# Mobile toilet robot for care homes

## Who and why
- Frail residents who can't reach the bathroom, above all at night, and the carers who lift them.
- A self-driving toilet comes to the bed when called, is used there, then empties itself at a floor drain.

## Goals
- It flushes, dries the user with warm air, and opens and shuts its own lid.
- Ready to sit on within 15 s of stopping.
- Hand support on both sides, at least 480 mm clear between.
- A stop control within reach of the user, and one for the carer.
- Can be pushed by hand without power.

## Targets
- User: up to 150 kg. Seat load: 1,500 N.
- Either hand support, nobody seated: 750 N down, or 300 N sideways at the middle of its top, without tipping.
- A 300 N push to the rear, 760 mm above the floor.
- Size: 1,000 mm long, 700 mm wide and 950 mm high at most, lid shut.
- Turns on the spot within a 1.2 m circle.
- Mass: 95 kg at most, dry.
- Speed: at least 0.5 m/s without a passenger. It climbs and holds on slopes of 1:20.
- Tanks: at least 7 litres of clean water and 5 litres of waste.
- Ten calls in a 12-hour day on one charge, each with 100 m of driving and 2 minutes of drying.

## Surroundings
- Smooth indoor floors; splashes, urine and disinfectant wipes.
- Floor drain: 110 mm bore, flush with the floor. Emptying takes no hands.
- No mains voltage on the machine while in use.

## Making
- 20 a year.
- The builder is a small metalworking and machine-assembly shop. Two fitters build each machine with hand tools, and there are no hardened injection-mould tools.

**Design reasoning**

## What the loads ask for

The design mass is 90 kg (883 N), ballast included. With a 150 kg user it is 240 kg, or 2,354 N. Three cases shape the machine:

- **A push on an empty machine.** 300 N at the rail's top, 0.7 m up, is hard to resist with only 883 N of weight.
- **A user dropping onto the front of the seat.** The load then lies ahead of most supports.
- **The foot of a 1:20 ramp.** The ends of the cart bridge the hollow while the middle hangs.

## Choices that fix the layout

| Question | Chosen | Alternative, and why it loses |
|---|---|---|
| Where to drive | Two wheels at mid-length, four casters. The plate's corner swings at √(408² + 313²) = 514 mm, a 1.03 m circle | Axle 300 mm further back: the front corner swings at 773 mm, a 1.55 m circle |
| Wheel mounting | Sprung rockers | Rigid axle: at the ramp's foot the casters, 752 mm apart, bridge 752 / 4 / 20 = 9.4 mm, and the wheels lose the floor |
| Standing still | Four jacks on rubber feet. At a friction of 0.5 they hold 2,354 × 0.5 = 1,180 N | Braked wheels: the springs press them down with 550 N in all, which holds 275 N |
| Waste | Bowl, tank and drain stacked, with 75 mm openings | Macerator and a tank elsewhere: the seat could drop by the tank's 159 mm, but a cutter and a hose of sewage need cleaning |

The stack has a price: the seat is 547 mm above the floor, and 560 mm when propped. That is high for short users; they need a fold-out footrest that can't tip the machine when stood on.

## Plate and jacks

The base plate is 815 × 625 × 10 mm, notched for the wheels. At the notches 380 mm of width remains. Propped, with 2,354 N at mid-span, that strip alone would sag 7.0 mm. Two steel flats of 80 × 12 mm underneath bring this to about 2 mm.

Each jack is a bought 1,500 N actuator with a self-locking screw, so it needs no brake. Without power it is wound in by hand, through a 6 mm hexagon socket on top of its gear case; the driver must come with the machine, and isn't in the model yet. With the user on the seat's front edge, each front jack carries about 1,000 N. The jacks lift the cart 13 mm, until the sprung wheels hang free. This takes 44 mm of the 50 mm stroke, or 7.3 s at 6 mm/s.

A round foot under the rod would end 240 mm from the centreline, and the empty machine would tip at 883 × 0.240 / 0.713 = 297 N. Each foot therefore has a toe that reaches 300 mm, which raises this to 372 N.

A steel slab of 270 × 170 × 15 mm lies on the plate as ballast, forward and opposite the battery. Without its 5.4 kg the machine would weigh 84.6 kg (829 N), with its centre of mass 50 mm behind the middle. At the top of a 1:20 ramp, where the sprung wheels press with 738 N, the front casters would then lift: (829 − 738) / 2 − 829 × 50 / 752 = −10 N. The slab brings the centre of mass to 31 mm behind the middle.

## Wheels that keep their grip

The spring (7.5 N/mm) is compressed from 123 to 95 mm and gives 210 N. Its lever is 129 mm and the axle's is 112 mm, so the tyre gets 242 N, plus about 34 N of drive weight. On a level floor two wheels take 550 N of the 883 N, and the casters keep the rest. The rocker swings 5.3°, which is 10 mm at the axle against the 9.4 mm needed.

**Force needed.** Slope 44 N, rolling about 18 N, and reaching 0.58 m/s in 1 s 52 N: 114 N in all.

**Force given.** A 100 W motor with a 40:1 reducer gives 0.32 × 40 × 0.88 = 11 N m, or 127 N a wheel. The reducer is rated at 15 N m. With the wheels dropped 9.4 mm the springs relax, and the tyres still grip with about 180 N. That also holds 240 kg on the slope, which pulls with 118 N.

The motor sits inside the hub. A 60 mm motor with its reducer, some 150 mm long and inboard on an axle 86.5 mm up, would reach a height of 116.5 mm and run into the deck, whose underside is at 109 mm. Two 60 × 78 × 10 bearings carry the wheel, so the reducer passes torque only. A hand lever on each hub lifts its brake for pushing.

## Toilet, tanks and lid

The toilet stands on a deck on five posts, which leaves 54 mm for the drain valve. Only one post stands at the front. A user dropping onto the seat's front bends its top with an estimated 85 N m, about 10.4 kN in its screw. A stainless M8 countersunk screw stands 36.6 × 450 × 0.8 = 13.2 kN. An M6 would stand 7.2 kN.

The tank's floor falls 6° to the drain. One blade valve shuts the bowl off and holds a pool of water; another opens to the floor. Position sensors on both sides of the outlet must each find a magnet in the floor before the drain opens. The spout is 82 mm across, which leaves 14 mm of aim in the 110 mm drain.

The cistern is only 80 mm deep, upright behind the lid. Two stays tie its back plate to the toilet. Without them, 300 N at 762 mm would bend the plate's foot with 212 N m, about 230 MPa where S235 yields at 235.

The lid weighs about 0.9 kg, 240 mm from its hinge: 2.1 N m, where its motor gives 5.

## Pieces for twenty machines a year

| Pieces | Material | Process, and what it asks |
|---|---|---|
| Base plate, deck | Aluminium 6061-T6 | Laser-cut; threads and small holes in a drill jig |
| Rockers, pivot posts, carriers | Aluminium 6061-T6 | Milled from solid |
| Hubs, wheel caps, spindles | Aluminium; spindles 7075-T6 | Turned, bearing seats in few chuckings |
| Jack brackets, back plate | Steel S235 | Laser-cut, bent, welded, painted |
| Ballast | Steel S235, 15 mm | Laser-cut, painted |
| Rails | Stainless 304 tube, 25 × 4; feet of duplex 1.4462, 8 mm | Three bends of one radius; coped crossbar and laser-cut feet, welded |
| Toilet body, waste tank, cistern | HDPE | Rotomoulded: even walls, rounded edges, openings cut afterwards |
| Seat; lid and top cover | PP; ABS | Routed from sheet, so no mould |
| Side cases | Steel DC01, 2 mm | Laser-cut and folded |
| Battery shoes | PA12 | Printed from powder |

Bought: motors, reducers, brakes, actuators, casters, tyres, valves, pump, blower, lid motor, battery, servo drive, scanner, camera and sensors.

## Power and cables

A 25.6 V, 15 Ah pack holds 384 Wh. A call takes at most 172 s × 240 W = 11.5 Wh of driving and 2 Wh of drying. Ten calls take 135 Wh, which leaves about 20 W for standby over 12 hours.

Twenty cables leave the control case through one split rubber strip. Those to the front run in channels in the steel flats. Each hub has two plugs, and a free span of cable that follows its rocker. On the control board, each pin-out has its own kind of plug.

## Building and servicing it

Flats, casters, sensors and ballast go on the plate first, then hub drives, suspension, jacks, drain valve and cases. The toilet comes as one unit with its deck and tank. Back plate, seat, lid, pump and cistern follow, then the rails. The jacks' feet go on after the rails, because the front ones cover rail screws. Once five screws are out, the battery slides out sideways with its cover, by the handle, with a small jog past the rail.

## Check against the brief

- **Size:** met; 883 × 625 × 847 mm, lid shut.
- **Turning circle:** met; 1.03 m.
- **Mass:** to be weighed. The pieces add up to 84.6 kg, and to 90 kg with the ballast, which is under 95. Against 300 N sideways the machine needs at least 300 × 0.700 / 0.280 = 750 N, or 76.5 kg. The seat frame and footrest have 5 kg left to them; any more must come off the ballast, and only as far as the front casters stay down.
- **Speed:** met by calculation; 0.58 m/s.
- **Slopes of 1:20:** to be tested. Drive and grip suffice, but at the top of a ramp the wheels are pushed up 9.4 mm and press with 2 × 369 = 738 N. Of the empty machine's weight, 883 − 738 = 145 N stays on the casters, and the front pair keeps only 145 / 2 − 883 × 31 / 752 = 36 N. Driving forward takes more: a pull of some 40 N, 159 mm below the rockers' pivots, adds 40 × 159 / 112 = 57 N to the wheels and leaves that pair 8 N at most, as the cart's backward tilt takes some too. Softer springs or ballast further forward must be worked out first. A 1:12 ramp is beyond the rockers.
- **Ready to sit on:** met; 7.3 s for the jacks and 3.9 s for the lid, 11.2 s in all.
- **Clear width:** met; 531 mm between the rails.
- **User and seat load:** not met. The PP seat is estimated to bear only about 700 N as a lasting load, and the body under it is also doubtful. A metal frame must carry the seat down to the deck; its section, and the deck's front, which overhangs its post by 183 mm, have to be worked out and tested.
- **750 N down on a rail:** met by calculation; the rail stands at 278 mm, inside the toes, and 750 × 411 / 4 = 77 N m puts 64 MPa into its tube.
- **300 N sideways:** met by calculation against tipping; the rails' feet are to be tested. With the jacks up, the machine tips over its wheels at 883 × 0.280 / 0.700 = 353 N. Propped, it tips at 372 N if its weight is centred. The battery's 3.5 kg sit 197 mm to one side and the ballast's 5.4 kg 87 mm to the other, which leaves (3.5 × 197 − 5.4 × 87) / 90 = 2.4 mm and costs 3 N. In the tube, 150 N × 645 mm gives 80 MPa. A push right above one leg nearly doubles that and may yield a foot of 304. The rails' feet are therefore of duplex stainless steel, which bears about twice the stress, and must be tested with 300 N on one leg; thicker ones would stand in the battery's way.
- **300 N to the rear:** met by calculation against tipping. The empty machine's centre of mass is about 31 mm behind the middle, 331 mm ahead of the line it tips over, so it tips near 883 × 0.331 / 0.760 = 385 N. The stays then pull with up to 300 × 707 / 475 = 447 N on two rivet nuts in the HDPE body; their hold has to be worked out and tested.
- **Tanks:** met; about 9 litres clean, 6 litres waste. A full cistern can't be flushed through without a visit to the drain.
- **Ten calls a day:** to be tested, for standby.
- **Low voltage, powered lid:** met; 25.6 V, and 5 N m for the lid's 2.1.
- **Two stops:** met for the user, at the right hand. The carer's is only 300 mm up, under the cistern; ISO 13850 advises at least 600 mm, so it must move higher.
- **Pushing by hand:** to be tested, with the jacks up and the hubs' levers turned; rolling takes about 18 N, but the drag of the 40:1 reducers has to be measured. If power fails while the machine is propped, its self-locking jacks hold it there until they are wound in with the hexagon driver.
- **Floor drain:** to be tested; the machine must stop within 14 mm, and the floor needs two magnets. The sensors reach 35 mm from 25 mm up, so near the surface a magnet still answers √(35² − 25²) = 24 mm off; its depth and strength must be chosen to narrow that to 14 mm.
- **Flushing, drying, splashes and wiping:** to be tested.
- **Coming when called:** not shown; scanner, camera and receiver are fitted, but finding the way and stopping for people have to be worked out.
- **Making:** no piece needs a hardened mould; building by two fitters with hand tools is to be tried on the first machine.
- **Other weak spots:** plugs of one kind, such as those of the jacks and valves, still fit each other's sockets, so a flush could move a jack under the user; each must fit only its own, and the coding, with room for it on the control board, has to be worked out. Short users have no footrest yet; its hinge and reach have to be worked out. The rails allow sitting down from the front only.

The model that follows doesn't yet have the seat frame, a deck front proven to carry it, the footrest, the coded plugs, the hexagon driver or a higher stop for the carer, and I won't release it without every one of them.

design.py (build123d, millimetres) builds the pieces and their assembly, and ends with product, the parts list, where each made piece names the folder of its shop programs. Its other words: bodies: what moves as one, the first standing still; joins: how the copies of a body hold; joints: a tree, each at 0 in the pose drawn; stops: copies that meet at the end of a range; couples: gears, screws, belts and cables; rolls: how it runs on the floor; springs: their two ends; cables: drawn only; order: each copy with the way it comes from, and how far; show: about six seconds of the product at work; along: threaded on before the wire is fixed; carries: the load of its use; yearly: how many are made in a year; spec: the ratings, loads, sizes and flows of such a product; drives: what moves each axis; tools: tool points with their payload. Part 1 of 4:

FILE: design.py
"""Mobile toilet robot: a toilet on a sprung mid-drive cart with four jacks. The nose points to -x."""
import math
from functools import cache

from build123d import *


SIDES = (-1, 1)  # left, right
CORNERS = ((-1, -1), (-1, 1), (1, -1), (1, 1))
PITCH = {3: 0.5, 4: 0.7, 5: 0.8, 6: 1, 8: 1.25}
CLEAR = {3: 3.4, 4: 4.5, 5: 5.5, 6: 6.6, 8: 9}
SINK = {5: 11.2, 6: 13.4, 8: 17.9}  # heads of ISO 10642
INSERT = {4: 5, 5: 6}  # holes for threaded inserts
CLINCH = {3: 4.2, 4: 5.4, 5: 6.4}  # holes for self-clinching nuts
RIVET_NUT_D, RIVET_NUT_HEAD, RIVET_NUT_BULB, RIVET_NUT_THREAD = 7, 10, 1.5, 14  # M5, countersunk; bulb and thread reach so far behind the wall

# Chassis
PLATE_L, PLATE_W, PLATE_T, PLATE_R = 815, 625, 10, 5
GROUND = 45
TOP = GROUND + PLATE_T
NOTCH_X, NOTCH_Y = (-95, 88), 220
BAY_X, BAY_Y = 40, 190  # room for the motor cap
DUCT_L, DUCT_W, DUCT_H, DUCT_Y = 600, 80, 12, 132  # flat stiffeners, above the scanner's beam
DUCT_SCREWS, DUCT_ACCESS = (-280, -140, 0, 140, 280), 18
CHANNEL_Y, CHANNEL_W, CHANNEL_H = 152, 18, 7  # for the front cables
DUCT_ENTRY, CABLE_HOLE, JACK_CABLE_Y = (70, CHANNEL_Y), 14, 184
CASTER_X, CASTER_Y, CASTER_D, CASTER_W, CASTER_TRAIL = 376, 285, 32, 13, 12
CASTER_HOLES = [(i * 14, j * 18) for i, j in CORNERS]
BALLAST_X, BALLAST_Y, BALLAST_T, BALLAST_SCREWS = (-395, -125), (2, 172), 15, [(-375, 27), (-375, 147), (-150, 27)]  # the screws keep clear of the stiffener

# Suspension
ROCKER_X, ROCKER_Y, ROCKER_W, ROCKER_Z, ROCKER_T = (-273, 27), 255, 58, 177, 16
PIVOT_X, PIVOT_Z, PIVOT_D, LUG_R, LUG_T, SWING = -112, 159, 15, 18, 5, 5.3
POST_L, POST_W, BUSH_D, BUSH_L = 32, 44, 20, 18
PIVOT_HEAD, PIVOT_BORE, PIVOT_END, PIVOT_CLIP, PIVOT_CLIP_T = 18, 8, 3.5, 12, 1.3  # E-clip DIN 6799 12
POST_FOOT_X, POST_FOOT_W, POST_FOOT_T = (-44, 16), 74, 8
POST_SCREWS, POST_TAP = [(0, -11), (0, 11)], 20
POST_FOOT_HOLES = [(-34, -27), (-34, 27), (4, -29), (4, 29)]
SPRING_X, SPRING_D, SPRING_WIRE, SPRING_COILS, SPRING_FREE, SPRING_L = -241, 26, 3.2, 12, 123, 95  # 7.5 N/mm; 275 N on a wheel, and more as the nuts are set
SEAT_D, NUT_T = 35, 6
ROD_D, ROD_L, ROD_THREAD, ROD_PITCH = 18, 90.3, 24, 1.5
ROD_RELIEF_D, ROD_RELIEF_L, ROD_TAPS = 15.6, 3, (18, 16)
SEAT_PILOT, SEAT_PILOT_L, SEAT_BORE, SEAT_POCKET, SEAT_POCKET_L = 27, 6.5, 15, 24, 17
STOP_SCREW_L, BUFFER_D, BUFFER_L = 40, 18, 6  # a buffer under the stop screw's head ends the droop
SPRING_Z = TOP + 1 + 2 * NUT_T

# Hub drive; its sizes run along the axle, outward from the middle of the tyre
WHEEL_D, WHEEL_W, WHEEL_Y = 173, 44, 280
AXLE_Z = WHEEL_D / 2
RIM_D, FLANGE_D, FLANGE_T, BOSS_D, FACE_D, HUB_END = 132, 146, 4, 108, 94, 31
TYRE_STRETCH = 3.2
HUB_PILOT, HUB_PILOT_L, HUB_SPLIT, HUB_PCD, HUB_BORE, CAP_BORE = 100, 3, 1, 118, 73, 72
BIG_BORE, BIG_D, BIG_W, BIG_AT = 60, 78, 10, (-25, -8)  # bearing 6812
SEAL_BORE, SEAL_D, SEAL_W = 70, 80, 5
SMALL_BORE, SMALL_D, SMALL_W, SMALL_AT = 8, 22, 7, (-44, -9)  # bearing 608
SPINDLE_Z, SPINDLE_PCD, SHAFT_WAY, SHOULDER_D = (-37, 2), 60, 18, 65
SPINDLE_TAP, CARRIER_TAP, CAP_TAP, HUB_COUNTERBORE = 7.5, 14, 10, 8
STATOR_D, STATOR_Z, ROTOR_BORE, ROTOR_Z = 50, (-34, -12), 16, (-32, -14)
SHAFT_Z, SHAFT_FLAT, FLAT_ENDS = (-68, 12), 3.3, (-49, 2)
GEAR_D, GEAR_Z, GEAR_PILOT, GEAR_PCD, RATIO = 65, (2, 21), 30, 52, 40
TANG_L, TANG_W, TANG_PLAY, CAP_FLOOR, SLOT_DEPTH = 36, 12, 0.1, 24.5, 3.5
CARRIER_Z, CARRIER_R, CARRIER_NECK, GROOVE_DEPTH, CARRIER_SCREWS = (-49, -34), 42, 54, 2, (-18, 0, 18)
CARRIER_TOP = ROCKER_Z + GROOVE_DEPTH - AXLE_Z
CARRIER_OFF = WHEEL_Y + sum(CARRIER_Z) / 2 - ROCKER_Y
BRAKE_D, BRAKE_Z, BRAKE_PCD, LEAD_R, LEAD_HOLE = 39, (-62, -48), 32, 22, 6
MOTOR_CAP_D, MOTOR_CAP_END, MOTOR_CAP_T = 52, -86, 3
SOCKET_X, SOCKET_Y, SOCKET_D, SOCKET_L, PLUG_L = 11, -8, 12, 6, 38  # M12 x 1 connectors
RELEASE_R, RELEASE_D, RELEASE_FLAT, RELEASE_WAY, RELEASE_Z, LEVER_L = 15.5, 5, 2, 10, (-99, -89), 45  # the brake's hand release

# Jacks
JACK_X, JACK_Y, JACK_TOP, JACK_PIN_Z, JACK_PIN_D, STROKE = 341, 218, 230, 216, 8, 50
PORTAL_GAP, PORTAL_W, PORTAL_T, PORTAL_FOOT = 40, 36, 4, 49
PORTAL_HOLES = [(40, -9), (40, 9)]
JACK_EYE = JACK_PIN_D + 0.2  # drilled through both legs after welding
GEAR_CASE_Z, CAN_D, CAN_Y, CAN_END, NOSE_Z, PUSH_ROD_D = (181, 206), 38, 38, 107, (58.5, 72), 20
GUIDE_D, FOOT_D, FOOT_T, PAD_T = 25, 44, 8, 3
TOE_L, TOE_TURN = 70, 30  # each foot reaches out beyond the rail, turned away from its caster
FOOT_HEX, FOOT_RECESS, FOOT_TAP = 18, 2, 17  # the rod's hexagon clocks the foot
FOOT_TOP = GROUND - 3  # the limit switch stops the foot short of the plate
PROP_LIFT = 13  # the jacks raise the cart until its sprung wheels hang free

# Rails
RAIL_Y, RAIL_D, RAIL_WALL, RAIL_X, RAIL_TOP, RAIL_R, BAR_Z = 278, 25, 4, (-303, 108), 700, 115, 301
RAIL_BULGE = 40
RAIL_GRIP = 38  # a straight for the bender's clamp in the S
RAIL_FOOT_X, RAIL_FOOT_W, RAIL_FOOT_T = (-20, 60), 52, 8
RAIL_FOOT_HOLES = [(x, s * 18) for x in (19, 44) for s in SIDES]
COPE_EAR, VENT_D = 5, 3

# Toilet; an outline is its nose's x and the radii of three tangent arcs
ARC_ENDS = (42, 74, 90)
FLOOR_Z, FLOOR_LINE = 117, (-300, 62, 150, 1450)
BRIM_Z, BRIM_LINE = 580, (-393, 68, 292, 1590)
LID_LINE = (-385, 68, 282, 1640)
BACK_X, KNEE_Z, WAIST_X, WAIST_Z, HEEL_X = 291, 432, 260, 408, 252
TOP_Z, TOP_SLOPE, SHELL_T = 547, 2.5, 6
MOULD_R = 6  # rounded edges of the rotomoulded pieces
BOWL = [(10, -322, 11, 106), (-20, -317, 9, 103), (-50, -309, 6, 99), (-80, -295, 2, 94), (-110, -272, -4, 86), (-140, -236, -12, 75),
        (-170, -187, -21, 61), (-195, -148, -26, 50), (-215, -122, -30, 43), (-232, -112, -32, 40), (-250, -111, -33, 39), (-270, -110, -34, 38)]  # z, front, rear, half width
SPOUT_X, SPOUT_END, WASTE_BORE = -72, -245, 75  # one bore from the bowl to the drain
FLOOR_LEDGE, HATCH_X, HATCH_W, ARM_WAY = 34, (110, 262), 300, 58
FLOOR_SCREWS = [(x, s * y) for x, y in ((-200, 66), (-30, 103), (150, 119), (232, 60)) for s in SIDES]
COVER_SCREWS = [(x, s * y) for x, y in ((125, 166), (273, 120)) for s in SIDES]
LID_T, LID_END, LID_RIM, LID_GAP, LID_POCKET, LID_PLAY = 12, 100, 12, 5, 8.5, 3  # the lid's seams
LID_OPEN = 117.2  # it leans on the cistern
LID_EDGE, LID_ISLAND = 1, 4.5  # a chamfer that spares the skin, and the depth over the seat's opening
SEAT_T, SEAT_END, SEAT_R, SEAT_COLLAR, SEAT_X = 7, 48, 40, 13, -155
SEAT_HOLE, SEAT_FIT, SEAT_EDGE = (142, 82), (161, 102), 4
SEAT_SCREWS = [(25, s * 77.5) for s in SIDES]
HINGE_X, HINGE_Z, HINGE_D, LID_DRIVE_AF, HINGE_ENDS = 155, -12, 10, 8, (-81, 96)
HINGE_AF = LID_DRIVE_AF - 0.1  # the shaft's flats slide into the lid motor's socket
ARM_Y, ARM_T, ARM_R, ARM_SPOKE, ARM_TAB, ARM_HOLES = 75, 3, (58, 70), 294, (-91, -59, 25), [(-84, 17), (-66, 17)]
ARM_AT = (-ARM_Y - ARM_T, ARM_Y)
BLOCK_L, BLOCK_W, BLOCK_HOLES = 44, 12, (-15, 15)
BLOCK_Y = ARM_Y - 0.5 - BLOCK_W / 2
LID_MOTOR_HOLES = [(129, 116), (208, 116)]
AIR_D, AIR_WALL, AIR_L, AIR_Z, AIR_FALL = 22, 1, 230, 500, 5  # the duct falls toward the bowl
SLEEVE_GAP, SLEEVE_T, DUCT_SLEEVE, PIPE_SLEEVE = 1.5, 1.8, (211, 227), (-8, 12)  # seals in the bowl's wall
BLOWER_HOLES = [(s * 18, AIR_Z) for s in SIDES]
DECK_T, DECK_INSET, DECK_END, DECK_CABLE_X, DECK_CABLE_D = 8, 12, 245, 202, 24
DECK_POST_X, DECK_POST_Y, DECK_POST_D = (75, 228), 112, 25
DECK_POSTS = [(-105, -20)] + [(x, s * DECK_POST_Y) for x in DECK_POST_X for s in SIDES]
DECK_POST_L, DECK_POST_THREAD, DECK_POST_TAP = FLOOR_Z - DECK_T - TOP, 8, 18  # alike at both ends
TANK_PLAN = [(-225, 40, 25), (-110, 70, 200), (15, 93, 200), (185, 93, 30)]  # x, half width, corner radius
TANK_TOP, TANK_T, TANK_FALL, TANK_INLET = 276, 5, 6, 96  # its floor falls toward the drain from all sides
BUFFER_R, BUFFER_ANGLES, BUFFER_H = 115, (30, 162), 12  # rubber feet under the tank
STRAP_X, STRAP_W, STRAP_T = 47.5, 25, 1.5
PORT_D, PORT_SEAL, PROBE_L, TANK_PROBE, TANK_VENT = 10, 16, 45, (110, -45), (140, 40)  # push-in ports; the probe trips at 6 litres
DRAIN, SPIGOT_D, SPIGOT_Z, SPIGOT_STOCK = (-25, 0), 85, (80, 108), (87, 72)  # the spigot is milled from a moulded one of that diameter and end
BLADE_R, BLADE_T, BLADE_TAIL, BLADE_TRAVEL, GATE_HALF, GATE_END = 41, 3, 54, 79, 47, 136  # both blade valves
DRAIN_BLADE_Z, DRAIN_NECK, DRAIN_TAIL, SKIRT_END, DRAIN_SCREWS = 70, 52, 30, 12, [(-54, 0), (38, -38), (38, 38)]
TRAP_Z, TRAP_BLADE_Z, TRAP_SOCKET, TRAP_SEAL_Z, TRAP_FOOT, TRAP_SCREWS = (4, 14, 40), 7.5, 100, (26, 36), 8, [(-48, -46), (-48, 46), (143, 0)]  # the bowl's valve, from the tank's top
SOCKET_RING, SOCKET_CORD, SOCKET_RING_Z = 84, 4, 96  # O-ring 84 x 4
STOP_TURN, STOP_Z, REAR_STOP, STOP_WAY, STOP_HOLES = 83, 490, (-120, 300), 24, [(0, s * 27) for s in SIDES]  # stop buttons at the sitter's right hand and at the back

# Cistern and its back plate
CISTERN_X, CISTERN_L, CISTERN_W, CISTERN_Z, CISTERN_R, CISTERN_T = 320, 80, 397, (402, 847), 60, 5
BACK_T, BACK_W, PRONG_Y, CHEEK_Z, CHEEK_L, CHEEK_R = 4, 408, 119, (380, 770), 40, 18
GUSSET_Y, GUSSET_TOP, GUSSET_L = 185, 340, (27, 62)
SHELF_L, SHELF_LIP, BACK_FOOT_L, BACK_FOOT_HOLES = 90, 20, 60, [(x, s * 140) for x in (338, 364) for s in SIDES]
CISTERN_SCREWS = [(s * 133, 762) for s in SIDES]
STAYS, STAY_D, STAY_FLOOR, STAY_BORE = [(s * 140, 530) for s in SIDES], 20, 8, 10
STAY_L = CISTERN_X - BACK_T - BACK_X
POUCH_L, POUCH_W, POUCH_H, FILLER_Z, FILLER_D = 75, 100, 40, 735, 45  # an upright filler at the back; the water stays under the screws
FILLER_X = CISTERN_L + POUCH_L / 2
BEAD_Y, BEAD_Z, BEAD_R, BEAD_DEPTH = 110, (480, 770), 30, 12  # grooves that stiffen the rear wall
PIPE_D, PIPE_WALL, PIPE_R, PIPE_Y, PIPE_X, PIPE_Z = 10, 1, 20, -36, (-25, 304, 346), (503, 330)
PIPE_WAY, PIPE_LEAD, NOZZLE_X, NOZZLE_L, NOZZLE_TURN, NOZZLE_DIP, NOZZLE_SCREW_X = 16, 0.5, PIPE_X[0] - 4, 24, 45, 15, PIPE_X[0] + 8
PUMP_X, PUMP_LEAD_Z, PUMP_HOLES, SUCTION_Z = 360, 85, [(PIPE_Y + s * 29, z) for s in SIDES for z in (245, 290)], (353, 409)
GROMMET_D, CISTERN_PORTS = 14, [(PUMP_X, PIPE_Y), (PUMP_X, -PIPE_Y)]  # suction pipe and level probe

# Side cases; their own x runs along the case, y up from its middle, z outward from its back
CASE_X, CASE_Y, CASE_L, CASE_D, CASE_H, CASE_T = 201, 169, 174, 58, 297, 2
CASE_SCREWS, CASE_SCREW_Z, CASE_SCREW_HOLE, COVER_LIP, COVER_PLAY = (-101, 0, 101), 47, 5, 20, 0.3
REAR_SCREWS = (60, 120)  # above the jack, where a key has room
CASE_FEET, CASE_FOOT_Z, CASE_MID = (-60, 0, 60), 16, 29  # the screws stand near the back wall, which a pull on the handle lifts
BATTERY_SCREWS = [(i * 66, j * 121) for i, j in CORNERS]
HANDLE_L, HANDLE_H, HANDLE_PIVOT = 86, 136, -28
HANDLE_SCREWS = [(s * 37, y) for s in SIDES for y in (-60, 0, 60)]
ENTRY_Y, ENTRY_L, ENTRY_H, LANE_PITCH = -126, 152, 24, (14, 11)
BATTERY_L, BATTERY_Y, DOCKS, DOCK_D, DOCK_NOSE, DOCK_Z = 150, (-138, 130), [(50, ENTRY_Y + 26), (50, ENTRY_Y)], 16, 10, (-12, 14)  # the pack and its plugs
SHOE_L, SHOE_H, SHOE_D, SHOE_PLAY, SHOE_LEAD, SHOE_SCREWS = 164, 30, 50, 0.2, (22, 38), [(s * 78.5, -126) for s in SIDES]  # runners and side guides for the pack
LIP_LEAD, GASKET, GASKET_SQUEEZE = 10, 6, 1.8
DRIVE_Y, DRIVE_HOLES = -58, [(i * 68, j * 40) for i, j in CORNERS]
BOARD_L, BOARD_W, BOARD_T, BOARD_Y, STANDOFF = 150, 100, 1.6, 44, 8
BOARD_HOLES = [(i * 70, j * 45) for i, j in CORNERS]
CONTACTOR_AT, CONTACTOR_HOLES = (24, 114), (-10, 10)
TOP_PARTS = {"Camera": (52, 16), "Board fuse": (-10, 16), "Isolator": (-48, 22)}  # x and thread
FRONT_PARTS, PANEL_Z = {"Fuse holder": (108, 16), "Charging socket": (133, 16)}, 19  # y and thread
RECEIVER_Y, RECEIVER_HOLES = 50, (-22, 22)
RADAR_X, RADAR_HOLES = -265, [(i * 22, j * 18) for i, j in CORNERS]
SENSORS, SENSOR_Z = [(DRAIN[0], DRAIN[1] + s * 65) for s in SIDES], (25, 75)  # one on each side of the outlet
# Plugs on the control board: x, y, poles
PLUGS = {"jack 2": (56, -42, 2), "jack 1": (45, -42, 2), "bowl": (31, -42, 2), "radar": (17, -42, 4), "drain": (4, -42, 2), "lid": (-11, -42, 5),
         "blower": (-26, -42, 2), "pump": (-37, -42, 2), "jack 3": (-48, -42, 2), "jack 4": (-59, -42, 2),
         "stop": (-34, 42, 4), "contactor": (43, 42, 2), "camera": (30, 42, 2), "drive": (15, 42, 3), "receiver": (0, 42, 3), "supply": (-56, 42, 2), "charge": (-66, 10, 2),
         "right sensor": (67, 6, 3), "left sensor": (67, 15, 3), "tank level": (67, 24, 3), "cistern level": (67, 33, 3)}

TOP_FRAME = Pos(0, 0, TOP_Z) * Rot(0, -TOP_SLOPE, 0)
INLET_X = round((TOP_FRAME * Pos(SPOUT_X, 0, TANK_TOP + TRAP_SEAL_Z[1] - TOP_Z)).position.X)


def polar(r, angle):
    return r * math.cos(math.radians(angle)), r * math.sin(math.radians(angle))


def bolt_circle(pcd, count, start=0):
    return [polar(pcd / 2, start + 360 * k / count) for k in range(count)]


HUB_HOLES, SPINDLE_HOLES = bolt_circle(HUB_PCD, 6), bolt_circle(SPINDLE_PCD, 4, 45)
GEAR_HOLES, BRAKE_HOLES = bolt_circle(GEAR_PCD, 6), bolt_circle(BRAKE_PCD, 3, 30)
DOWN = Plane.XY.rotated((180, 0, 0))
ALONG_X, ALONG_Y = Plane.YZ, Plane.ZX  # places on them are (y, z) and (z, x)
CUT, HOME = Mode.SUBTRACT, [Location()]
FLIP, TO_X, TO_Y = Rot(180, 0, 0), Rot(0, 90, 0), Rot(-90, 0, 0)


# Features

def block(x, y, z, mode=Mode.ADD):
    """A box between two values on each axis; a single size is centred."""
    spans = [sorted(v) if isinstance(v, tuple) else (-v / 2, v / 2) for v in (x, y, z)]
    with Locations(Pos(*(sum(v) / 2 for v in spans))):
        Box(*(b - a for a, b in spans), mode=mode)


def boss(d, span, at=((0, 0),), on=Plane.XY, mode=Mode.ADD):
    with Locations(*[on.location * Pos(*p, sum(span) / 2) for p in at]):
        Cylinder(d / 2, abs(span[1] - span[0]), mode=mode)


def hole(d, span, at=((0, 0),), on=Plane.XY):
    boss(d, span, at, on, CUT)


def tapped(d, face, depth, at=((0, 0),), on=Plane.XY):
    """A blind thread from that face, drilled two pitches further."""
    hole(d, (face, face + depth), at, on)
    hole(round(d - PITCH[d] + 0.01, 1), (face, face + depth + math.copysign(2 * PITCH[d], depth)), at, on)


def countersunk(d, face, depth, at, on=Plane.XY):
    hole(CLEAR[d], (face, face + depth), at, on)
    with Locations(*[on.location * Pos(*p, face) * Rot(0 if depth > 0 else 180, 0, 0) for p in at]):
        Cone(SINK[d] / 2, 0, SINK[d] / 2, align=(Align.CENTER, Align.CENTER, Align.MIN), mode=CUT)


def rivet_holes(wall, frames):
    """For flush rivet nuts; each frame lies on the outside and looks away from the wall."""
    for frame in frames:
        hole(RIVET_NUT_D, (1, -wall - 2), on=Plane(frame))
        with Locations(frame * Rot(180, 0, 0)):
            Cone(RIVET_NUT_HEAD / 2, 0, RIVET_NUT_HEAD / 2, align=(Align.CENTER, Align.CENTER, Align.MIN), mode=CUT)


def section(*corners):
    """The half section of a round piece through (diameter, z) or (diameter, z, chamfer)."""
    points, rim = [Vector(c[0] / 2, c[1]) for c in corners], []
    for k, (corner, p) in enumerate(zip(corners, points)):
        rim += [p + (q - p).normalized() * corner[2] for q in (points[k - 1], points[(k + 1) % len(points)])] if len(corner) > 2 else [p]
    with BuildSketch(Plane.XZ) as sketch:
        Polygon(*[(p.X, p.Y) for p in rim], align=None)
    return sketch.sketch


def outline(points, on=Plane.XY):
    """A polygon through (u, v) or (u, v, corner radius)."""
    with BuildSketch(on) as sketch:
        Polygon(*[p[:2] for p in points], align=None)
        for u, v, radius in [p for p in points if len(p) > 2]:
            fillet(sketch.vertices().sort_by_distance((u, v, 0))[0], radius)
    return sketch.sketch


def panel(u, v, radius, on=Plane.XY):
    return outline([(u[i], v[j], radius) for i, j in ((0, 0), (1, 0), (1, 1), (0, 1))], on)


def folded(points, t, on):
    """The section of a sheet along that middle line, with square bends; their inner radius is its thickness."""
    points = [Vector(*p) for p in points]
    left = [Vector(0, 0, 1).cross(b - a).normalized() * t / 2 for a, b in zip(points, points[1:])]
    uv = lambda p: (p.X, p.Y)
    faces = [[uv(points[0] + left[0] * s), *[(*uv(p + (a + b) * s), t if s * a.cross(b).Z > 0 else 2 * t) for p, a, b in zip(points[1:], left, left[1:])], uv(points[-1] + left[-1] * s)] for s in SIDES]
    return outline(faces[0] + faces[1][::-1], on)


def egg(line, rear, inset=0, on=Plane.XY, corner=0):
    """The toilet's D-shaped plan: three tangent arcs a side, cut square at the rear."""
    with BuildSketch(on) as sketch:
        with BuildLine():
            for side in SIDES:
                point = Vector(line[0] + inset, 0)
                for radius, a, b in zip(line[1:], (0, *ARC_ENDS), ARC_ENDS):
                    centre = point - Vector(*polar(radius - inset, 180 - side * a))
                    ThreePointArc(point, centre + Vector(*polar(radius - inset, 180 - side * (a + b) / 2)), point := centre + Vector(*polar(radius - inset, 180 - side * b)))
                Line(point, (PLATE_L / 2, point.Y))
            Line((PLATE_L / 2, point.Y), (PLATE_L / 2, -point.Y))
        make_face()
        split(bisect_by=Plane.YZ.offset(rear), keep=Keep.BOTTOM)
        if corner:
            fillet(sketch.vertices().group_by(Axis.X)[-1], corner)
    return sketch.sketch


def tube(d, wall, on):
    with BuildSketch(on) as sketch:
        Circle(d / 2)
        Circle(d / 2 - wall, mode=CUT)
    return sketch.sketch


def flatted(d, flats, on=Plane.XY):
    """A round section with flats at these two heights."""
    with BuildSketch(on) as sketch:
        Circle(d / 2)
        with Locations((0, sum(flats) / 2)):
            Rectangle(2 * d, flats[1] - flats[0], mode=Mode.INTERSECT)
    return sketch.sketch


def hexagon(af, on=Plane.XY):
    with BuildSketch(on) as sketch:
        RegularPolygon(af / 2, 6, major_radius=False)
    return sketch.sketch


def slot(length, width, on=Plane.XY):
    with BuildSketch(on) as sketch:
        SlotOverall(length, width)
    return sketch.sketch


def level(z):
    return Plane.XY.offset(z)


def across(y):
    """Places on it are (x, z); it faces -y."""
    return Plane.XZ.offset(-y)


def on(frames, z=0, at=((0, 0),), turn=Location()):
    return [frame * Pos(*p, z) * turn for frame in frames for p in at]


# Chassis

def both(points):
    return [(x, s * y) for s in SIDES for x, y in points]


JACKS = [(i * JACK_X, j * JACK_Y) for i, j in CORNERS]
PLATE_TAPS = {3: [(RADAR_X + x, y) for x, y in RADAR_HOLES],
              4: [(i * CASTER_X + x, j * CASTER_Y + y) for i, j in CORNERS for x, y in CASTER_HOLES],
              5: both([(x, DUCT_Y) for x in DUCT_SCREWS]),
              6: [(x + s * u, y + v) for x, y in JACKS for s in SIDES for u, v in PORTAL_HOLES] + BACK_FOOT_HOLES,
              8: BALLAST_SCREWS}
POST_BOLTS = both([(PIVOT_X + x, ROCKER_Y + y) for x, y in POST_FOOT_HOLES])
RAIL_BOLTS = both([(x + s * u, RAIL_Y + v) for s, x in zip(SIDES, RAIL_X) for u, v in RAIL_FOOT_HOLES])
CASE_BOLTS = both([(CASE_X + x, CASE_Y + CASE_FOOT_Z) for x in CASE_FEET])
ROD_BOLTS = both([(SPRING_X, ROCKER_Y)])
VALVE_BOLTS = [(DRAIN[0] + x, DRAIN[1] + y) for x, y in DRAIN_SCREWS]
PLATE_HOLES = {CLEAR[5]: CASE_BOLTS + VALVE_BOLTS, CLEAR[6]: POST_BOLTS, CLEAR[8]: ROD_BOLTS + DECK_POSTS}
PLATE_WAYS = both([DUCT_ENTRY, (-JACK_X, JACK_CABLE_Y)])
SENSOR_D = 12


def make_base_plate():
    with BuildPart() as plate:
        extrude(panel((-PLATE_L / 2, PLATE_L / 2), (-PLATE_W / 2, PLATE_W / 2), PLATE_R, level(GROUND)), PLATE_T, dir=(0, 0, 1))
        notch = [(NOTCH_X[0], PLATE_W), (NOTCH_X[0], NOTCH_Y, PLATE_R), (-BAY_X, NOTCH_Y, PLATE_R), (-BAY_X, BAY_Y, PLATE_R),
                 (BAY_X, BAY_Y, PLATE_R), (BAY_X, NOTCH_Y, PLATE_R), (NOTCH_X[1], NOTCH_Y, PLATE_R), (NOTCH_X[1], PLATE_W)]
        for s in SIDES:
            extrude(outline([(x, s * y, *r) for x, y, *r in notch]), TOP, dir=(0, 0, 1), mode=CUT)
        for d, at in (*PLATE_TAPS.items(), *PLATE_HOLES.items(), (GUIDE_D, JACKS), (CABLE_HOLE, PLATE_WAYS), (SPIGOT_D + 4, [DRAIN]), (SENSOR_D + 0.5, SENSORS)):
            hole(d, (GROUND, TOP), at)
        countersunk(6, GROUND, PLATE_T, RAIL_BOLTS)
    return plate.part


DUCT_HOLES = [(s * x, DECK_POST_Y - DUCT_Y) for s in SIDES for x in DECK_POST_X]


def make_stiffener():
    """A steel flat; the heads of the deck posts' screws lie in its holes."""
    with BuildPart() as bar:
        block(DUCT_L, DUCT_W, (0, -DUCT_H))
        block(DUCT_L, tuple(CHANNEL_Y - DUCT_Y + s * CHANNEL_W / 2 for s in SIDES), (0, -CHANNEL_H), CUT)
        hole(DUCT_ACCESS, (0, -DUCT_H), DUCT_HOLES)
        countersunk(5, -DUCT_H, DUCT_H, [(x, 0) for x in DUCT_SCREWS])
    return bar.part


def make_ballast():
    """A steel slab, forward and opposite the battery."""
    with BuildPart() as ballast:
        extrude(panel(BALLAST_X, BALLAST_Y, 5, level(TOP)), BALLAST_T, dir=(0, 0, 1))
        hole(CLEAR[8], (TOP, TOP + BALLAST_T), BALLAST_SCREWS)
    return ballast.part


def make_caster_plate():
    with BuildPart() as part:
        extrude(panel((-19, 19), (-23, 23), 4, level(GROUND - 2)), 2, dir=(0, 0, 1))
        boss(26, (GROUND - 5, GROUND - 2))
        hole(CLEAR[4], (0, GROUND), CASTER_HOLES)
        boss(8, (GROUND - 9, GROUND - 5))
        boss(14, (GROUND - 10.5, GROUND - 9))
    return part.part


def make_caster_fork():
    with BuildPart() as part:
        boss(30, (GROUND - 8.8, GROUND - 5.2))
        hole(8.2, (0, GROUND))
        cheek = [(-12, GROUND - 8), (-12, 25, 8), (CASTER_TRAIL - 6, 22, 3), (CASTER_TRAIL - 5, 11, 4), (CASTER_TRAIL + 5, 11, 4), (CASTER_TRAIL + 6, 22), (12, GROUND - 8)]
        for s in SIDES:
            extrude(outline(cheek, ALONG_X.offset(s * (CASTER_W / 2 + 1.7))), 1, both=True)
        boss(5, (-9.5, 9.5), [(CASTER_TRAIL, CASTER_D / 2)], ALONG_X)
    return part.part


def make_caster_wheel():
    with BuildPart() as part:
        w = CASTER_W / 2
        revolve(section((5.1, -w), (10, -w), (11, 1 - w), (19, 1 - w), (20, -w), (24, -w), (24, w), (20, w), (19, w - 1), (11, w - 1), (10, w), (5.1, w)), Axis.Z)
    return part.part


def make_caster_tread():
    with BuildPart() as part:
        extrude(tube(CASTER_D, (CASTER_D - 24) / 2, Plane.XY), CASTER_W / 2, both=True)
        fillet(part.edges().filter_by(GeomType.CIRCLE).group_by(SortBy.RADIUS)[-1], 2.5)
    return part.part


# Suspension

def make_post_foot():
    with BuildPart() as foot:
        extrude(panel(POST_FOOT_X, (-POST_FOOT_W / 2, POST_FOOT_W / 2), 2), POST_FOOT_T, dir=(0, 0, 1))
        countersunk(8, 0, POST_FOOT_T, POST_SCREWS)
        hole(6, (0, POST_FOOT_T), POST_FOOT_HOLES)
    return foot.part


POST_H = PIVOT_Z - TOP - POST_FOOT_T


def make_pivot_post():
    with BuildPart() as post:
        block(POST_L, (-POST_H, 0), POST_W)
        boss(POST_L, (-POST_W / 2, POST_W / 2))
        hole(BUSH_D, (-POST_W / 2, POST_W / 2))
        chamfer(post.edges().filter_by(GeomType.CIRCLE).filter_by(lambda e: abs(e.radius - BUSH_D / 2) < 0.01), 0.5)
        tapped(8, -POST_H, POST_TAP, [(z, x) for x, z in POST_SCREWS], ALONG_Y)
    return post.part


def make_pivot_bush():
    with BuildPart() as bush:
        bore, flange = PIVOT_D + 0.07, 1.85  # the bore closes by 0.04 in the post
        revolve(section((bore, flange, 0.3), (27, flange), (27, 0), (BUSH_D + 0.04, 0), (BUSH_D + 0.04, -BUSH_L, 0.5), (bore, -BUSH_L, 0.3)), Axis.Z)
    return bush.part


def make_pivot_pin():
    with BuildPart() as pin:
        d, w = PIVOT_D - 0.02, ROCKER_W + 0.1
        revolve(section((PIVOT_BORE, 2), (PIVOT_HEAD, 2, 0.5), (PIVOT_HEAD, 0), (d, 0), (d, -w), (PIVOT_CLIP, -w), (PIVOT_CLIP, -w - PIVOT_CLIP_T - 0.05), (d, -w - PIVOT_CLIP_T - 0.05),
                        (d, -w - PIVOT_END, 0.5), (PIVOT_BORE, -w - PIVOT_END)), Axis.Z)
    return pin.part


def carrier_groove(side=1):
    """It squares the wheel to the rocker, and runs out at the rear"""
    half = (CARRIER_Z[1] - CARRIER_Z[0]) / 2 + 0.05
    return panel((-CARRIER_NECK / 2 - 6, ROCKER_X[1] + 20), (side * CARRIER_OFF - half, side * CARRIER_OFF + half), 5.5)


def make_right_rocker():
    """x as in the robot, y from its middle, z from its underside."""
    with BuildPart() as rocker:
        drop = PIVOT_Z - ROCKER_Z
        block(ROCKER_X, ROCKER_W, (0, ROCKER_T))
        block((PIVOT_X - LUG_R, PIVOT_X + LUG_R), ROCKER_W, (drop, 0))
        boss(2 * LUG_R, (-ROCKER_W / 2, ROCKER_W / 2), [(drop, PIVOT_X)], ALONG_Y)
        block((PIVOT_X - LUG_R, PIVOT_X + LUG_R), ROCKER_W - 2 * LUG_T, (drop - LUG_R, 0), CUT)
        hole(PIVOT_D, (-ROCKER_W, ROCKER_W), [(drop, PIVOT_X)], ALONG_Y)
        hole(SEAT_PILOT, (0, ROCKER_T), [(SPRING_X, 0)])
        extrude(carrier_groove(), GROOVE_DEPTH, dir=(0, 0, 1), mode=CUT)
        countersunk(6, ROCKER_T, -ROCKER_T, [(x, CARRIER_OFF) for x in CARRIER_SCREWS])
    return rocker.part


def make_left_rocker():
    with BuildPart() as rocker:
        add(mirror(make_right_rocker(), Plane.XZ, mode=Mode.PRIVATE))
    return rocker.part


def make_spring_rod():
    """Its top is the bump stop."""
    with BuildPart() as rod:
        revolve(section((0, 0), (ROD_D, 0, 1), (ROD_D, ROD_THREAD), (ROD_RELIEF_D, ROD_THREAD), (ROD_RELIEF_D, ROD_THREAD + ROD_RELIEF_L),
                        (ROD_D, ROD_THREAD + ROD_RELIEF_L), (ROD_D, ROD_L, 0.3), (0, ROD_L)), Axis.Z)
        tapped(8, 0, ROD_TAPS[0])
        tapped(8, ROD_L, -ROD_TAPS[1])
    return rod.part


def make_spring_nut():
    """Two of them, knurled and jammed, set the preload."""
    with BuildPart() as nut:
        revolve(section((ROD_D, 0), (SEAT_D, 0, 0.5), (SEAT_D, NUT_T, 0.5), (ROD_D, NUT_T)), Axis.Z)
    return nut.part


def make_spring():
    with BuildPart() as spring:
        extrude(tube(SPRING_D, SPRING_WIRE, Plane.XY), SPRING_L)
    return spring.part


def make_spring_seat():
    """The floor of its pocket is the droop stop."""
    with BuildPart() as seat:
        z, floor = SPRING_Z + SPRING_L - ROCKER_Z, SEAT_PILOT_L - SEAT_POCKET_L
        revolve(section((SEAT_BORE, z - 5), (19, z - 5, 0.3), (19, z), (SEAT_D, z, 0.5), (SEAT_D, z + 8, 0.5), (29, z + 8), (29, 0), (SEAT_PILOT + 0.04, 0),
                        (SEAT_PILOT + 0.04, SEAT_PILOT_L, 0.4), (SEAT_POCKET, SEAT_PILOT_L), (SEAT_POCKET, floor), (SEAT_BORE, floor)), Axis.Z)
    return seat.part


def make_stop_screw():
    with BuildPart() as screw:
        revolve(section((0, -13), (8, -13, 0.8), (8, 0), (10, 0), (10, STOP_SCREW_L), (16, STOP_SCREW_L), (16, STOP_SCREW_L + 7, 0.6), (0, STOP_SCREW_L + 7)), Axis.Z)
        extrude(hexagon(5, level(STOP_SCREW_L + 7)), -4, mode=CUT)
    return screw.part


# Hub drive

def make_carrier():
    with BuildPart() as carrier:
        with BuildSketch(level(CARRIER_Z[0])):
            Circle(CARRIER_R)
            Polygon(polar(CARRIER_R, 10), (CARRIER_NECK / 2, CARRIER_TOP), (-CARRIER_NECK / 2, CARRIER_TOP), polar(CARRIER_R, 170), align=None)
        extrude(amount=CARRIER_Z[1] - CARRIER_Z[0])
        seat = SMALL_AT[0]
        revolve(section((0, CARRIER_Z[1]), (SEAL_BORE + 1, CARRIER_Z[1]), (SEAL_BORE + 0.04, CARRIER_Z[1] - 0.5), (SEAL_BORE + 0.04, SPINDLE_Z[0]), (SMALL_D, SPINDLE_Z[0], 0.3), (SMALL_D, seat),
                        (SHAFT_WAY, seat), (SHAFT_WAY, BRAKE_Z[1]), (SEAL_BORE + 0.2, BRAKE_Z[1]), (SEAL_BORE + 0.2, CARRIER_Z[0]), (0, CARRIER_Z[0])), Axis.Z, mode=CUT)
        hole(CLEAR[4], CARRIER_Z, SPINDLE_HOLES)
        hole(3, CARRIER_Z, BRAKE_HOLES)
        hole(LEAD_HOLE, CARRIER_Z, [(0, LEAD_R)])
        tapped(6, CARRIER_TOP, -CARRIER_TAP, [(sum(CARRIER_Z) / 2, x) for x in CARRIER_SCREWS], ALONG_Y)
    return carrier.part


def make_spindle():
    """The motor's housing; the wheel runs on its outside."""
    with BuildPart() as spindle:
        a, b = SPINDLE_Z
        shoulder, seat = BIG_AT[0], SMALL_AT[1]
        revolve(section((STATOR_D + 0.04, a, 0.5), (SEAL_BORE, a, 0.5), (SEAL_BORE, shoulder - 1, 0.5), (SHOULDER_D, shoulder - 1), (SHOULDER_D, shoulder), (BIG_BORE, shoulder), (BIG_BORE, b, 0.5),
                        (GEAR_PILOT, b, 0.3), (GEAR_PILOT, b - 1.5), (SHAFT_WAY, b - 1.5), (SHAFT_WAY, seat + SMALL_W), (SMALL_D, seat + SMALL_W), (SMALL_D, seat, 0.3),
                        (44, seat), (44, STATOR_Z[1]), (STATOR_D + 0.04, STATOR_Z[1])), Axis.Z)
        tapped(4, a, SPINDLE_TAP, SPINDLE_HOLES)
        tapped(3, b, -SPINDLE_TAP, GEAR_HOLES)
    return spindle.part


def make_bearing_spacer():
    with BuildPart() as spacer:
        a, b = BIG_AT[0] + BIG_W, BIG_AT[1]
        revolve(section((BIG_BORE + 0.2, a, 0.3), (SHOULDER_D, a, 0.3), (SHOULDER_D, b, 0.3), (BIG_BORE + 0.2, b, 0.3)), Axis.Z)
    return spacer.part


def make_rotor_shaft():
    with BuildPart() as shaft:
        a, b = SHAFT_Z
        rear, front, seat = SMALL_AT[0] + SMALL_W + 0.1, SMALL_AT[1], ROTOR_BORE - 0.04
        revolve(section((0, a), (SMALL_BORE, a, 0.5), (SMALL_BORE, rear), (11, rear), (11, ROTOR_Z[0] - 2), (19, ROTOR_Z[0] - 2), (19, ROTOR_Z[0]), (seat, ROTOR_Z[0]),
                        (seat, ROTOR_Z[1] + 1, 0.5), (11, ROTOR_Z[1] + 1), (11, front), (SMALL_BORE, front), (SMALL_BORE, b, 0.5), (0, b)), Axis.Z)
        for span in zip(SHAFT_Z, FLAT_ENDS):
            block(SMALL_BORE, (SHAFT_FLAT, SMALL_BORE), span, CUT)
    return shaft.part


def wheel_side(s):
    """From the face over boss and flange to the tyre's seat."""
    w = s * WHEEL_W / 2
    return [(FACE_D, s * HUB_END), (BOSS_D, w), (FLANGE_D, w, 0.5), (FLANGE_D, w - s * FLANGE_T), (RIM_D, w - s * FLANGE_T), (RIM_D, HUB_SPLIT, 0.5)]


HUB_SCREW_Z = 5 - WHEEL_W / 2


def make_hub():
    with BuildPart() as hub:
        (a, b), seat = BIG_AT, BIG_D - 0.03  # N7
        revolve(section(*wheel_side(-1), (HUB_PILOT - 0.08, HUB_SPLIT), (HUB_PILOT - 0.08, HUB_SPLIT + HUB_PILOT_L, 0.5), (seat, HUB_SPLIT + HUB_PILOT_L, 0.5), (seat, b),
                        (HUB_BORE, b), (HUB_BORE, a + BIG_W), (seat, a + BIG_W), (seat, a - 1, 0.4), (SEAL_D, a - 1), (SEAL_D, -HUB_END, 0.5)), Axis.Z)
        hole(CLEAR[4], (-HUB_END, HUB_SPLIT), HUB_HOLES)
        hole(HUB_COUNTERBORE, (-HUB_END, HUB_SCREW_Z), HUB_HOLES)
    return hub.part


def make_wheel_cap():
    with BuildPart() as cap:
        revolve(section((0, HUB_END), *wheel_side(1), (HUB_PILOT, HUB_SPLIT, 0.5), (HUB_PILOT, HUB_SPLIT + HUB_PILOT_L + 0.5),
                        (CAP_BORE, HUB_SPLIT + HUB_PILOT_L + 0.5, 0.5), (CAP_BORE, CAP_FLOOR), (0, CAP_FLOOR)), Axis.Z)
        extrude(slot(TANG_L + 1, TANG_W + TANG_PLAY, level(CAP_FLOOR)), SLOT_DEPTH, mode=CUT)
        tapped(4, HUB_SPLIT, CAP_TAP, HUB_HOLES)
    return cap.part


SOCKETS = [(s * SOCKET_X, SOCKET_Y) for s in SIDES]


def make_motor_cap():
    with BuildPart() as cap:
        z, floor = BRAKE_Z[1], MOTOR_CAP_END + MOTOR_CAP_T
        revolve(section((0, MOTOR_CAP_END), (MOTOR_CAP_D, MOTOR_CAP_END, 1), (MOTOR_CAP_D, z - 3), (SEAL_BORE, z - 3, 0.3), (SEAL_BORE, z, 0.3),
                        (MOTOR_CAP_D - 3, z, 0.3), (MOTOR_CAP_D - 3, floor), (0, floor)), Axis.Z)
        hole(CLEAR[4], (z, z - 3), SPINDLE_HOLES)
        hole(RELEASE_WAY, (MOTOR_CAP_END, floor), [(0, RELEASE_R)])
        hole(SOCKET_D, (MOTOR_CAP_END, floor), SOCKETS)
    return cap.part


@cache
def make_hub_socket():
    """It screws into the cap's end; a key in its mouth clocks the plug."""
    with BuildPart() as socket:
        boss(SOCKET_D, (-SOCKET_L, 11))
        extrude(hexagon(14), 3)
        hole(9, (4, 11))
        block(1.2, (3.6, 5), (4, 10))
    return socket.part


@cache
def make_hub_plug():
    with BuildPart() as plug:
        revolve(section((SOCKET_D, 4), (15, 4, 0.5), (15, 16), (14, 16), (14, 30), (9, PLUG_L), (0, PLUG_L), (0, 11), (SOCKET_D, 11)), Axis.Z)
    return plug.part


def make_tyre():
    """Stretched over the rim, and squeezed between the flanges."""
    with BuildPart() as tyre:
        w, bore, step = WHEEL_W / 2, RIM_D - TYRE_STRETCH, FLANGE_D - TYRE_STRETCH
        bead = w - FLANGE_T + 0.6
        revolve(section((bore, -bead), (step, -bead), (step, -w, 1.5), (WHEEL_D, -w), (WHEEL_D, w), (step, w, 1.5), (step, bead), (bore, bead)), Axis.Z)
        fillet(tyre.edges().filter_by(GeomType.CIRCLE).group_by(SortBy.RADIUS)[-1], 13)
    return tyre.part


@cache
def make_ring(outer, inner, span):
    with BuildPart() as ring:
        extrude(tube(outer, (outer - inner) / 2, level(span[0])), span[1] - span[0])
    return ring.part


@cache
def make_outer_ring(outer, race, inner, width):
    """A bearing's outer ring with its balls and seals."""
    with BuildPart() as ring:
        revolve(section((outer, 0, 0.3), (outer, width, 0.3), (race, width), (race, width - 0.3), (inner, width - 0.3), (inner, 0.3), (race, 0.3), (race, 0)), Axis.Z)
    return ring.part


def make_shaft_seal():
    with BuildPart() as seal:
        revolve(section((SEAL_D, 0), (SEAL_D, SEAL_W, 0.3), (SEAL_D - 3, SEAL_W), (SEAL_D - 3, 1.5), (SEAL_BORE + 3.5, 1.5), (SEAL_BORE + 2.5, 4), (SEAL_BORE, 3.5), (SEAL_BORE + 1, 0)), Axis.Z)
    return seal.part


def make_stator():
    with BuildPart() as stator:
        a, b = STATOR_Z
        revolve(section((31, a, 1), (STATOR_D - 2, a, 1), (STATOR_D - 2, a + 4), (STATOR_D, a + 4), (STATOR_D, b), (31, b, 1), (31, b - 4), (30, b - 4), (30, a + 4), (31, a + 4)), Axis.Z)
    return stator.part


@cache
def make_shaft_hub(d, span):
    """What sits on a flat of the rotor shaft."""
    with BuildPart() as part:
        boss(d, span)
        extrude(flatted(SMALL_BORE + 0.02, (-SMALL_BORE, SHAFT_FLAT + 0.01), level(span[0])), span[1] - span[0], mode=CUT)
    return part.part


def make_reducer_case():
    with BuildPart() as case:
        a, b = GEAR_Z
        revolve(section((15, a - 1.3), (GEAR_PILOT - 0.03, a - 1.3, 0.3), (GEAR_PILOT - 0.03, a), (GEAR_D, a), (GEAR_D, b, 1), (40.4, b), (40.4, b - 7), (15, b - 7)), Axis.Z)
        hole(CLEAR[3], GEAR_Z, GEAR_HOLES)
        hole(6, (b - 5, b), GEAR_HOLES)
    return case.part


def make_reducer_output():
    with BuildPart() as output:
        boss(40, (GEAR_Z[1] - 6.8, CAP_FLOOR - 0.5))
        extrude(slot(TANG_L, TANG_W, level(CAP_FLOOR - 0.5)), SLOT_DEPTH)
    return output.part


def make_brake():
    with BuildPart() as brake:
        a, b = BRAKE_Z
        revolve(section((12, a), (BRAKE_D, a, 0.5), (BRAKE_D, b), (26.4, b), (26.4, b - 4.2), (12, b - 4.2)), Axis.Z)
        hole(CLEAR[3], BRAKE_Z, BRAKE_HOLES)
        hole(RELEASE_D + 0.1, (a, a + 8), [(0, RELEASE_R)])
    return brake.part


def make_release_shaft():
    """A quarter turn of its cam lifts the brake's armature, and stays past centre."""
    with BuildPart() as shaft:
        revolve(section((0, RELEASE_Z[0]), (RELEASE_D, RELEASE_Z[0], 0.5), (RELEASE_D, BRAKE_Z[0] + 8), (0, BRAKE_Z[0] + 8)), Axis.Z)
        block((RELEASE_FLAT, RELEASE_D), RELEASE_D, RELEASE_Z, CUT)
    return shaft.part


SET_SCREW_L = 6
LEVER_HUB, LEVER_SCREW_Z = RELEASE_FLAT + SET_SCREW_L, sum(RELEASE_Z) / 2


def make_release_lever():
    with BuildPart() as lever:
        boss(2 * LEVER_HUB, RELEASE_Z)
        extrude(panel((-5, 5), (0, LEVER_L), 4, level(RELEASE_Z[0])), 6, dir=(0, 0, 1))
        hole(RELEASE_D + 0.06, RELEASE_Z)
        hole(4, (0, LEVER_HUB), [(0, LEVER_SCREW_Z)], ALONG_X)
    return lever.part


def make_encoder():
    with BuildPart() as encoder:
        z = BRAKE_Z[0]
        boss(24, (z - 8, z))
        boss(9, (z - 2, z), BRAKE_HOLES)
        hole(CLEAR[3], (z - 2, z), BRAKE_HOLES)
        hole(18.4, (z - 6.5, z))
    return encoder.part


@cache
def make_grommet(d, bore, wall, lip=2):
    """It sits in a wall from z = 0 up, with its flange below."""
    with BuildPart() as grommet:
        revolve(section((bore, -lip), (d + 2 * lip, -lip, lip / 3), (d + 2 * lip, 0), (d + 0.2, 0), (d + 0.2, wall), (d + 1.2, wall), (d - 1, wall + 1.5), (bore, wall + 1.5)), Axis.Z)
    return grommet.part

# Jacks

def make_jack_leg():
    with BuildPart() as leg:
        x, z = (PORTAL_GAP + PORTAL_T) / 2, TOP + PORTAL_T / 2
        extrude(folded([(x, JACK_TOP - PORTAL_T), (x, z), (PORTAL_FOOT, z)], PORTAL_T, Plane.XZ), PORTAL_W / 2, both=True)
        hole(JACK_EYE, (0, PORTAL_FOOT), [(0, JACK_PIN_Z)], ALONG_X)
        hole(CLEAR[6], (TOP, TOP + PORTAL_T), PORTAL_HOLES)
    return leg.part


def make_jack_cap():
    with BuildPart() as cap:
        block(PORTAL_GAP + 2 * PORTAL_T, PORTAL_W, (JACK_TOP - PORTAL_T, JACK_TOP))
    return cap.part


JACK_CLIP, JACK_CLIP_T, JACK_CLIP_X = 6, 0.7, PORTAL_GAP / 2 - 1.35


def make_jack_pin():
    with BuildPart() as pin:
        end, a, b = PORTAL_GAP / 2 + PORTAL_T, JACK_CLIP_X, JACK_CLIP_X + JACK_CLIP_T + 0.05
        half = [(JACK_PIN_D, a), (JACK_CLIP, a), (JACK_CLIP, b), (JACK_PIN_D, b), (JACK_PIN_D, end, 0.5), (0, end)]
        revolve(section(*half, *[(d, -z, *c) for d, z, *c in reversed(half)]), Axis.Z)
    return pin.part


def make_jack_guide():
    with BuildPart() as guide:
        bore = PUSH_ROD_D + 0.2
        revolve(section((bore, 2, 0.5), (31, 2), (31, 0), (GUIDE_D + 0.08, 0), (GUIDE_D + 0.08, 0.5 - PLATE_T, 0.5), (bore, 0.5 - PLATE_T, 0.3)), Axis.Z)
    return guide.part


def sole(inset=0):
    """A foot's plan, from the rod's axis out to its toe."""
    with BuildSketch() as sketch, Locations((TOE_L / 2, 0)):
        SlotCenterToCenter(TOE_L, FOOT_D - 2 * inset)
    return sketch.sketch


def foot_recess():
    with BuildSketch() as sketch:
        add(hexagon(FOOT_HEX + 0.1))
        fillet(sketch.vertices(), 2.5)
    return sketch.sketch


def make_jack_foot():
    with BuildPart() as foot:
        extrude(sole(), -FOOT_T)
        extrude(foot_recess(), -FOOT_RECESS, mode=CUT)
        countersunk(8, -FOOT_T, FOOT_T, [(0, 0)])
    return foot.part


def make_jack_pad():
    with BuildPart() as pad:
        extrude(sole(0.5), PAD_T)
        hole(SINK[8] + 2, (0, PAD_T))
    return pad.part


def actuator_tube(z):
    return outline([(-15, -16, 8), (15, -16, 8), (15, 17, 3), (-15, 17, 3)], level(z))


def make_actuator():
    """Its gear case, rear eye and motor can; the motor lies toward +y."""
    with BuildPart() as case:
        half = CAN_D / 2 + 0.5
        plan = [(-half, -20, 10), (half, -20, 10), (half, CAN_Y + 9), (9, CAN_Y + half, 4), (-9, CAN_Y + half, 4), (-half, CAN_Y + 9)]
        extrude(outline(plan, level(GEAR_CASE_Z[0])), GEAR_CASE_Z[1] - GEAR_CASE_Z[0], dir=(0, 0, 1))
        boss(CAN_D - 2, (GEAR_CASE_Z[0] - 1, GEAR_CASE_Z[0]), [(0, CAN_Y)])
        boss(CAN_D, (CAN_END, GEAR_CASE_Z[0] - 1), [(0, CAN_Y)])
        chamfer(case.edges().group_by(Axis.Z)[0], 1)
        boss(18, (GEAR_CASE_Z[1], JACK_PIN_Z + 8))
        extrude(hexagon(6, Plane((0, CAN_Y, GEAR_CASE_Z[1]))), -8, mode=CUT)  # for winding by hand, from above
        hole(JACK_PIN_D + 0.1, (-half, half), [(0, JACK_PIN_Z)], ALONG_X)
    return case.part


def make_actuator_tube():
    with BuildPart() as housing:
        extrude(actuator_tube(NOSE_Z[1]), GEAR_CASE_Z[0] - NOSE_Z[1], dir=(0, 0, 1))
        hole(PUSH_ROD_D + 0.4, (NOSE_Z[1], GEAR_CASE_Z[0] - 10))
    return housing.part


def make_actuator_nose():
    with BuildPart() as nose:
        extrude(actuator_tube(NOSE_Z[0]), NOSE_Z[1] - NOSE_Z[0], dir=(0, 0, 1))
        hole(PUSH_ROD_D + 0.1, NOSE_Z)
    return nose.part


ROD_END = FOOT_TOP - FOOT_RECESS


def make_push_rod():
    with BuildPart() as rod:
        revolve(section((0, ROD_END), (PUSH_ROD_D, ROD_END, 0.5), (PUSH_ROD_D, GEAR_CASE_Z[0] - 10), (0, GEAR_CASE_Z[0] - 10)), Axis.Z)
        with BuildSketch(level(ROD_END)):
            Circle(PUSH_ROD_D)
            add(hexagon(FOOT_HEX), mode=CUT)
        extrude(amount=2 * FOOT_RECESS, mode=CUT)
        tapped(8, ROD_END, FOOT_TAP)
    return rod.part


# Rails

RAIL_START = TOP + 1
RAIL_RISE = RAIL_TOP - RAIL_R - 2 * polar(RAIL_R, RAIL_BULGE)[1] - polar(RAIL_GRIP, RAIL_BULGE)[0] - RAIL_START
RAIL_SPAN = RAIL_X[1] - RAIL_X[0] - 2 * polar(RAIL_R, RAIL_BULGE)[0] + polar(RAIL_GRIP, RAIL_BULGE)[1]
RAIL_DROP = RAIL_TOP - RAIL_R - RAIL_START


def make_rail_hoop():
    with BuildPart() as hoop:
        with BuildLine(Plane.XZ) as path:
            run = Line((RAIL_X[0], RAIL_START), (RAIL_X[0], RAIL_START + RAIL_RISE))
            for angle, straight in ((RAIL_BULGE, RAIL_GRIP), (-90 - RAIL_BULGE, RAIL_SPAN), (-90, RAIL_DROP)):
                bend = JernArc(run @ 1, run % 1, RAIL_R, angle)
                run = Line(bend @ 1, bend @ 1 + (bend % 1) * straight)
        sweep(tube(RAIL_D, RAIL_WALL, Plane((RAIL_X[0], 0, RAIL_START))), path.wire())
    return hoop.part


BAR_SPAN = RAIL_X[1] - RAIL_X[0]


def make_crossbar():
    with BuildPart() as bar:
        extrude(tube(RAIL_D, RAIL_WALL, ALONG_X), BAR_SPAN / 2 - COPE_EAR, both=True)
        hole(RAIL_D + 0.2, (-RAIL_D, RAIL_D), [(s * BAR_SPAN / 2, 0) for s in SIDES])
        hole(VENT_D, (-RAIL_D, 0))  # vent for welding
    return bar.part


def make_rail_foot():
    with BuildPart() as foot:
        extrude(panel(RAIL_FOOT_X, (-RAIL_FOOT_W / 2, RAIL_FOOT_W / 2), 3), RAIL_FOOT_T, dir=(0, 0, 1))
        hole(RAIL_D + 0.3, (0, RAIL_FOOT_T))
        hole(6, (0, RAIL_FOOT_T), RAIL_FOOT_HOLES)
    return foot.part


# Toilet

def top_level(z):
    return Plane(TOP_FRAME * Pos(0, 0, z))


@cache
def bowl(wall=0):
    """The bowl's room, grown by wall."""
    with BuildPart() as room:
        for z, front, rear, half in BOWL:
            with BuildSketch(top_level(z)), Locations(((front + rear) / 2, 0)):
                Ellipse((rear - front) / 2, half)
        loft()
        if wall:
            offset(amount=wall, kind=Kind.INTERSECTION)
        split(bisect_by=top_level(SPOUT_END - wall))
        fillet(room.faces().sort_by(Axis.Z)[0].edges(), MOULD_R + wall)
    return room.part


@cache
def toilet_body(wall=0):
    """The shape in the mould; with wall, the room inside it."""
    top = lambda x: TOP_Z + x * math.tan(math.radians(TOP_SLOPE))
    r, nose = MOULD_R + 2, BRIM_LINE[0] - 20
    side = outline([(nose, FLOOR_Z), (HEEL_X, FLOOR_Z, r), (WAIST_X, WAIST_Z, r), (BACK_X, KNEE_Z, r), (BACK_X, top(BACK_X), r), (nose, top(nose))], Plane.XZ)
    side = offset(side, -wall) if wall else side
    with BuildPart() as body:
        loft([egg(line, BACK_X + 20, wall, level(z)) for line, z in ((FLOOR_LINE, FLOOR_Z - 1), (BRIM_LINE, BRIM_Z))], ruled=True)
        extrude(side, PLATE_W, both=True, mode=Mode.INTERSECT)
        add(bowl(wall), mode=CUT)
        fillet([e for e in body.edges() if is_sharp(e, body.part)], max(MOULD_R - wall, 1.8))
    return body.part


def is_sharp(edge, part):
    faces = [f for f in part.faces() if any(edge.is_same(e) for e in f.edges())]
    return len(faces) == 2 and faces[0].normal_at(edge @ 0.5).get_angle(faces[1].normal_at(edge @ 0.5)) > 20


def floor_opening():
    return egg(FLOOR_LINE, HEEL_X - FLOOR_LEDGE, FLOOR_LEDGE, level(FLOOR_Z), corner=12)


def hatch():
    """The top cover closes it, but for a way for each hinge arm."""
    (front, rear), half = HATCH_X, HATCH_W / 2
    ways = [corner for y in reversed(ARM_AT) for a, b in [(y + ARM_TAB[2] + 4, y - 4)] for corner in ((front, a, 3), (ARM_WAY, a, 8), (ARM_WAY, b, 8), (front, b, 3))]
    return outline([(front, -half, 12), (rear, -half, 12), (rear, half, 12), (front, half, 12), *ways], top_level(0))
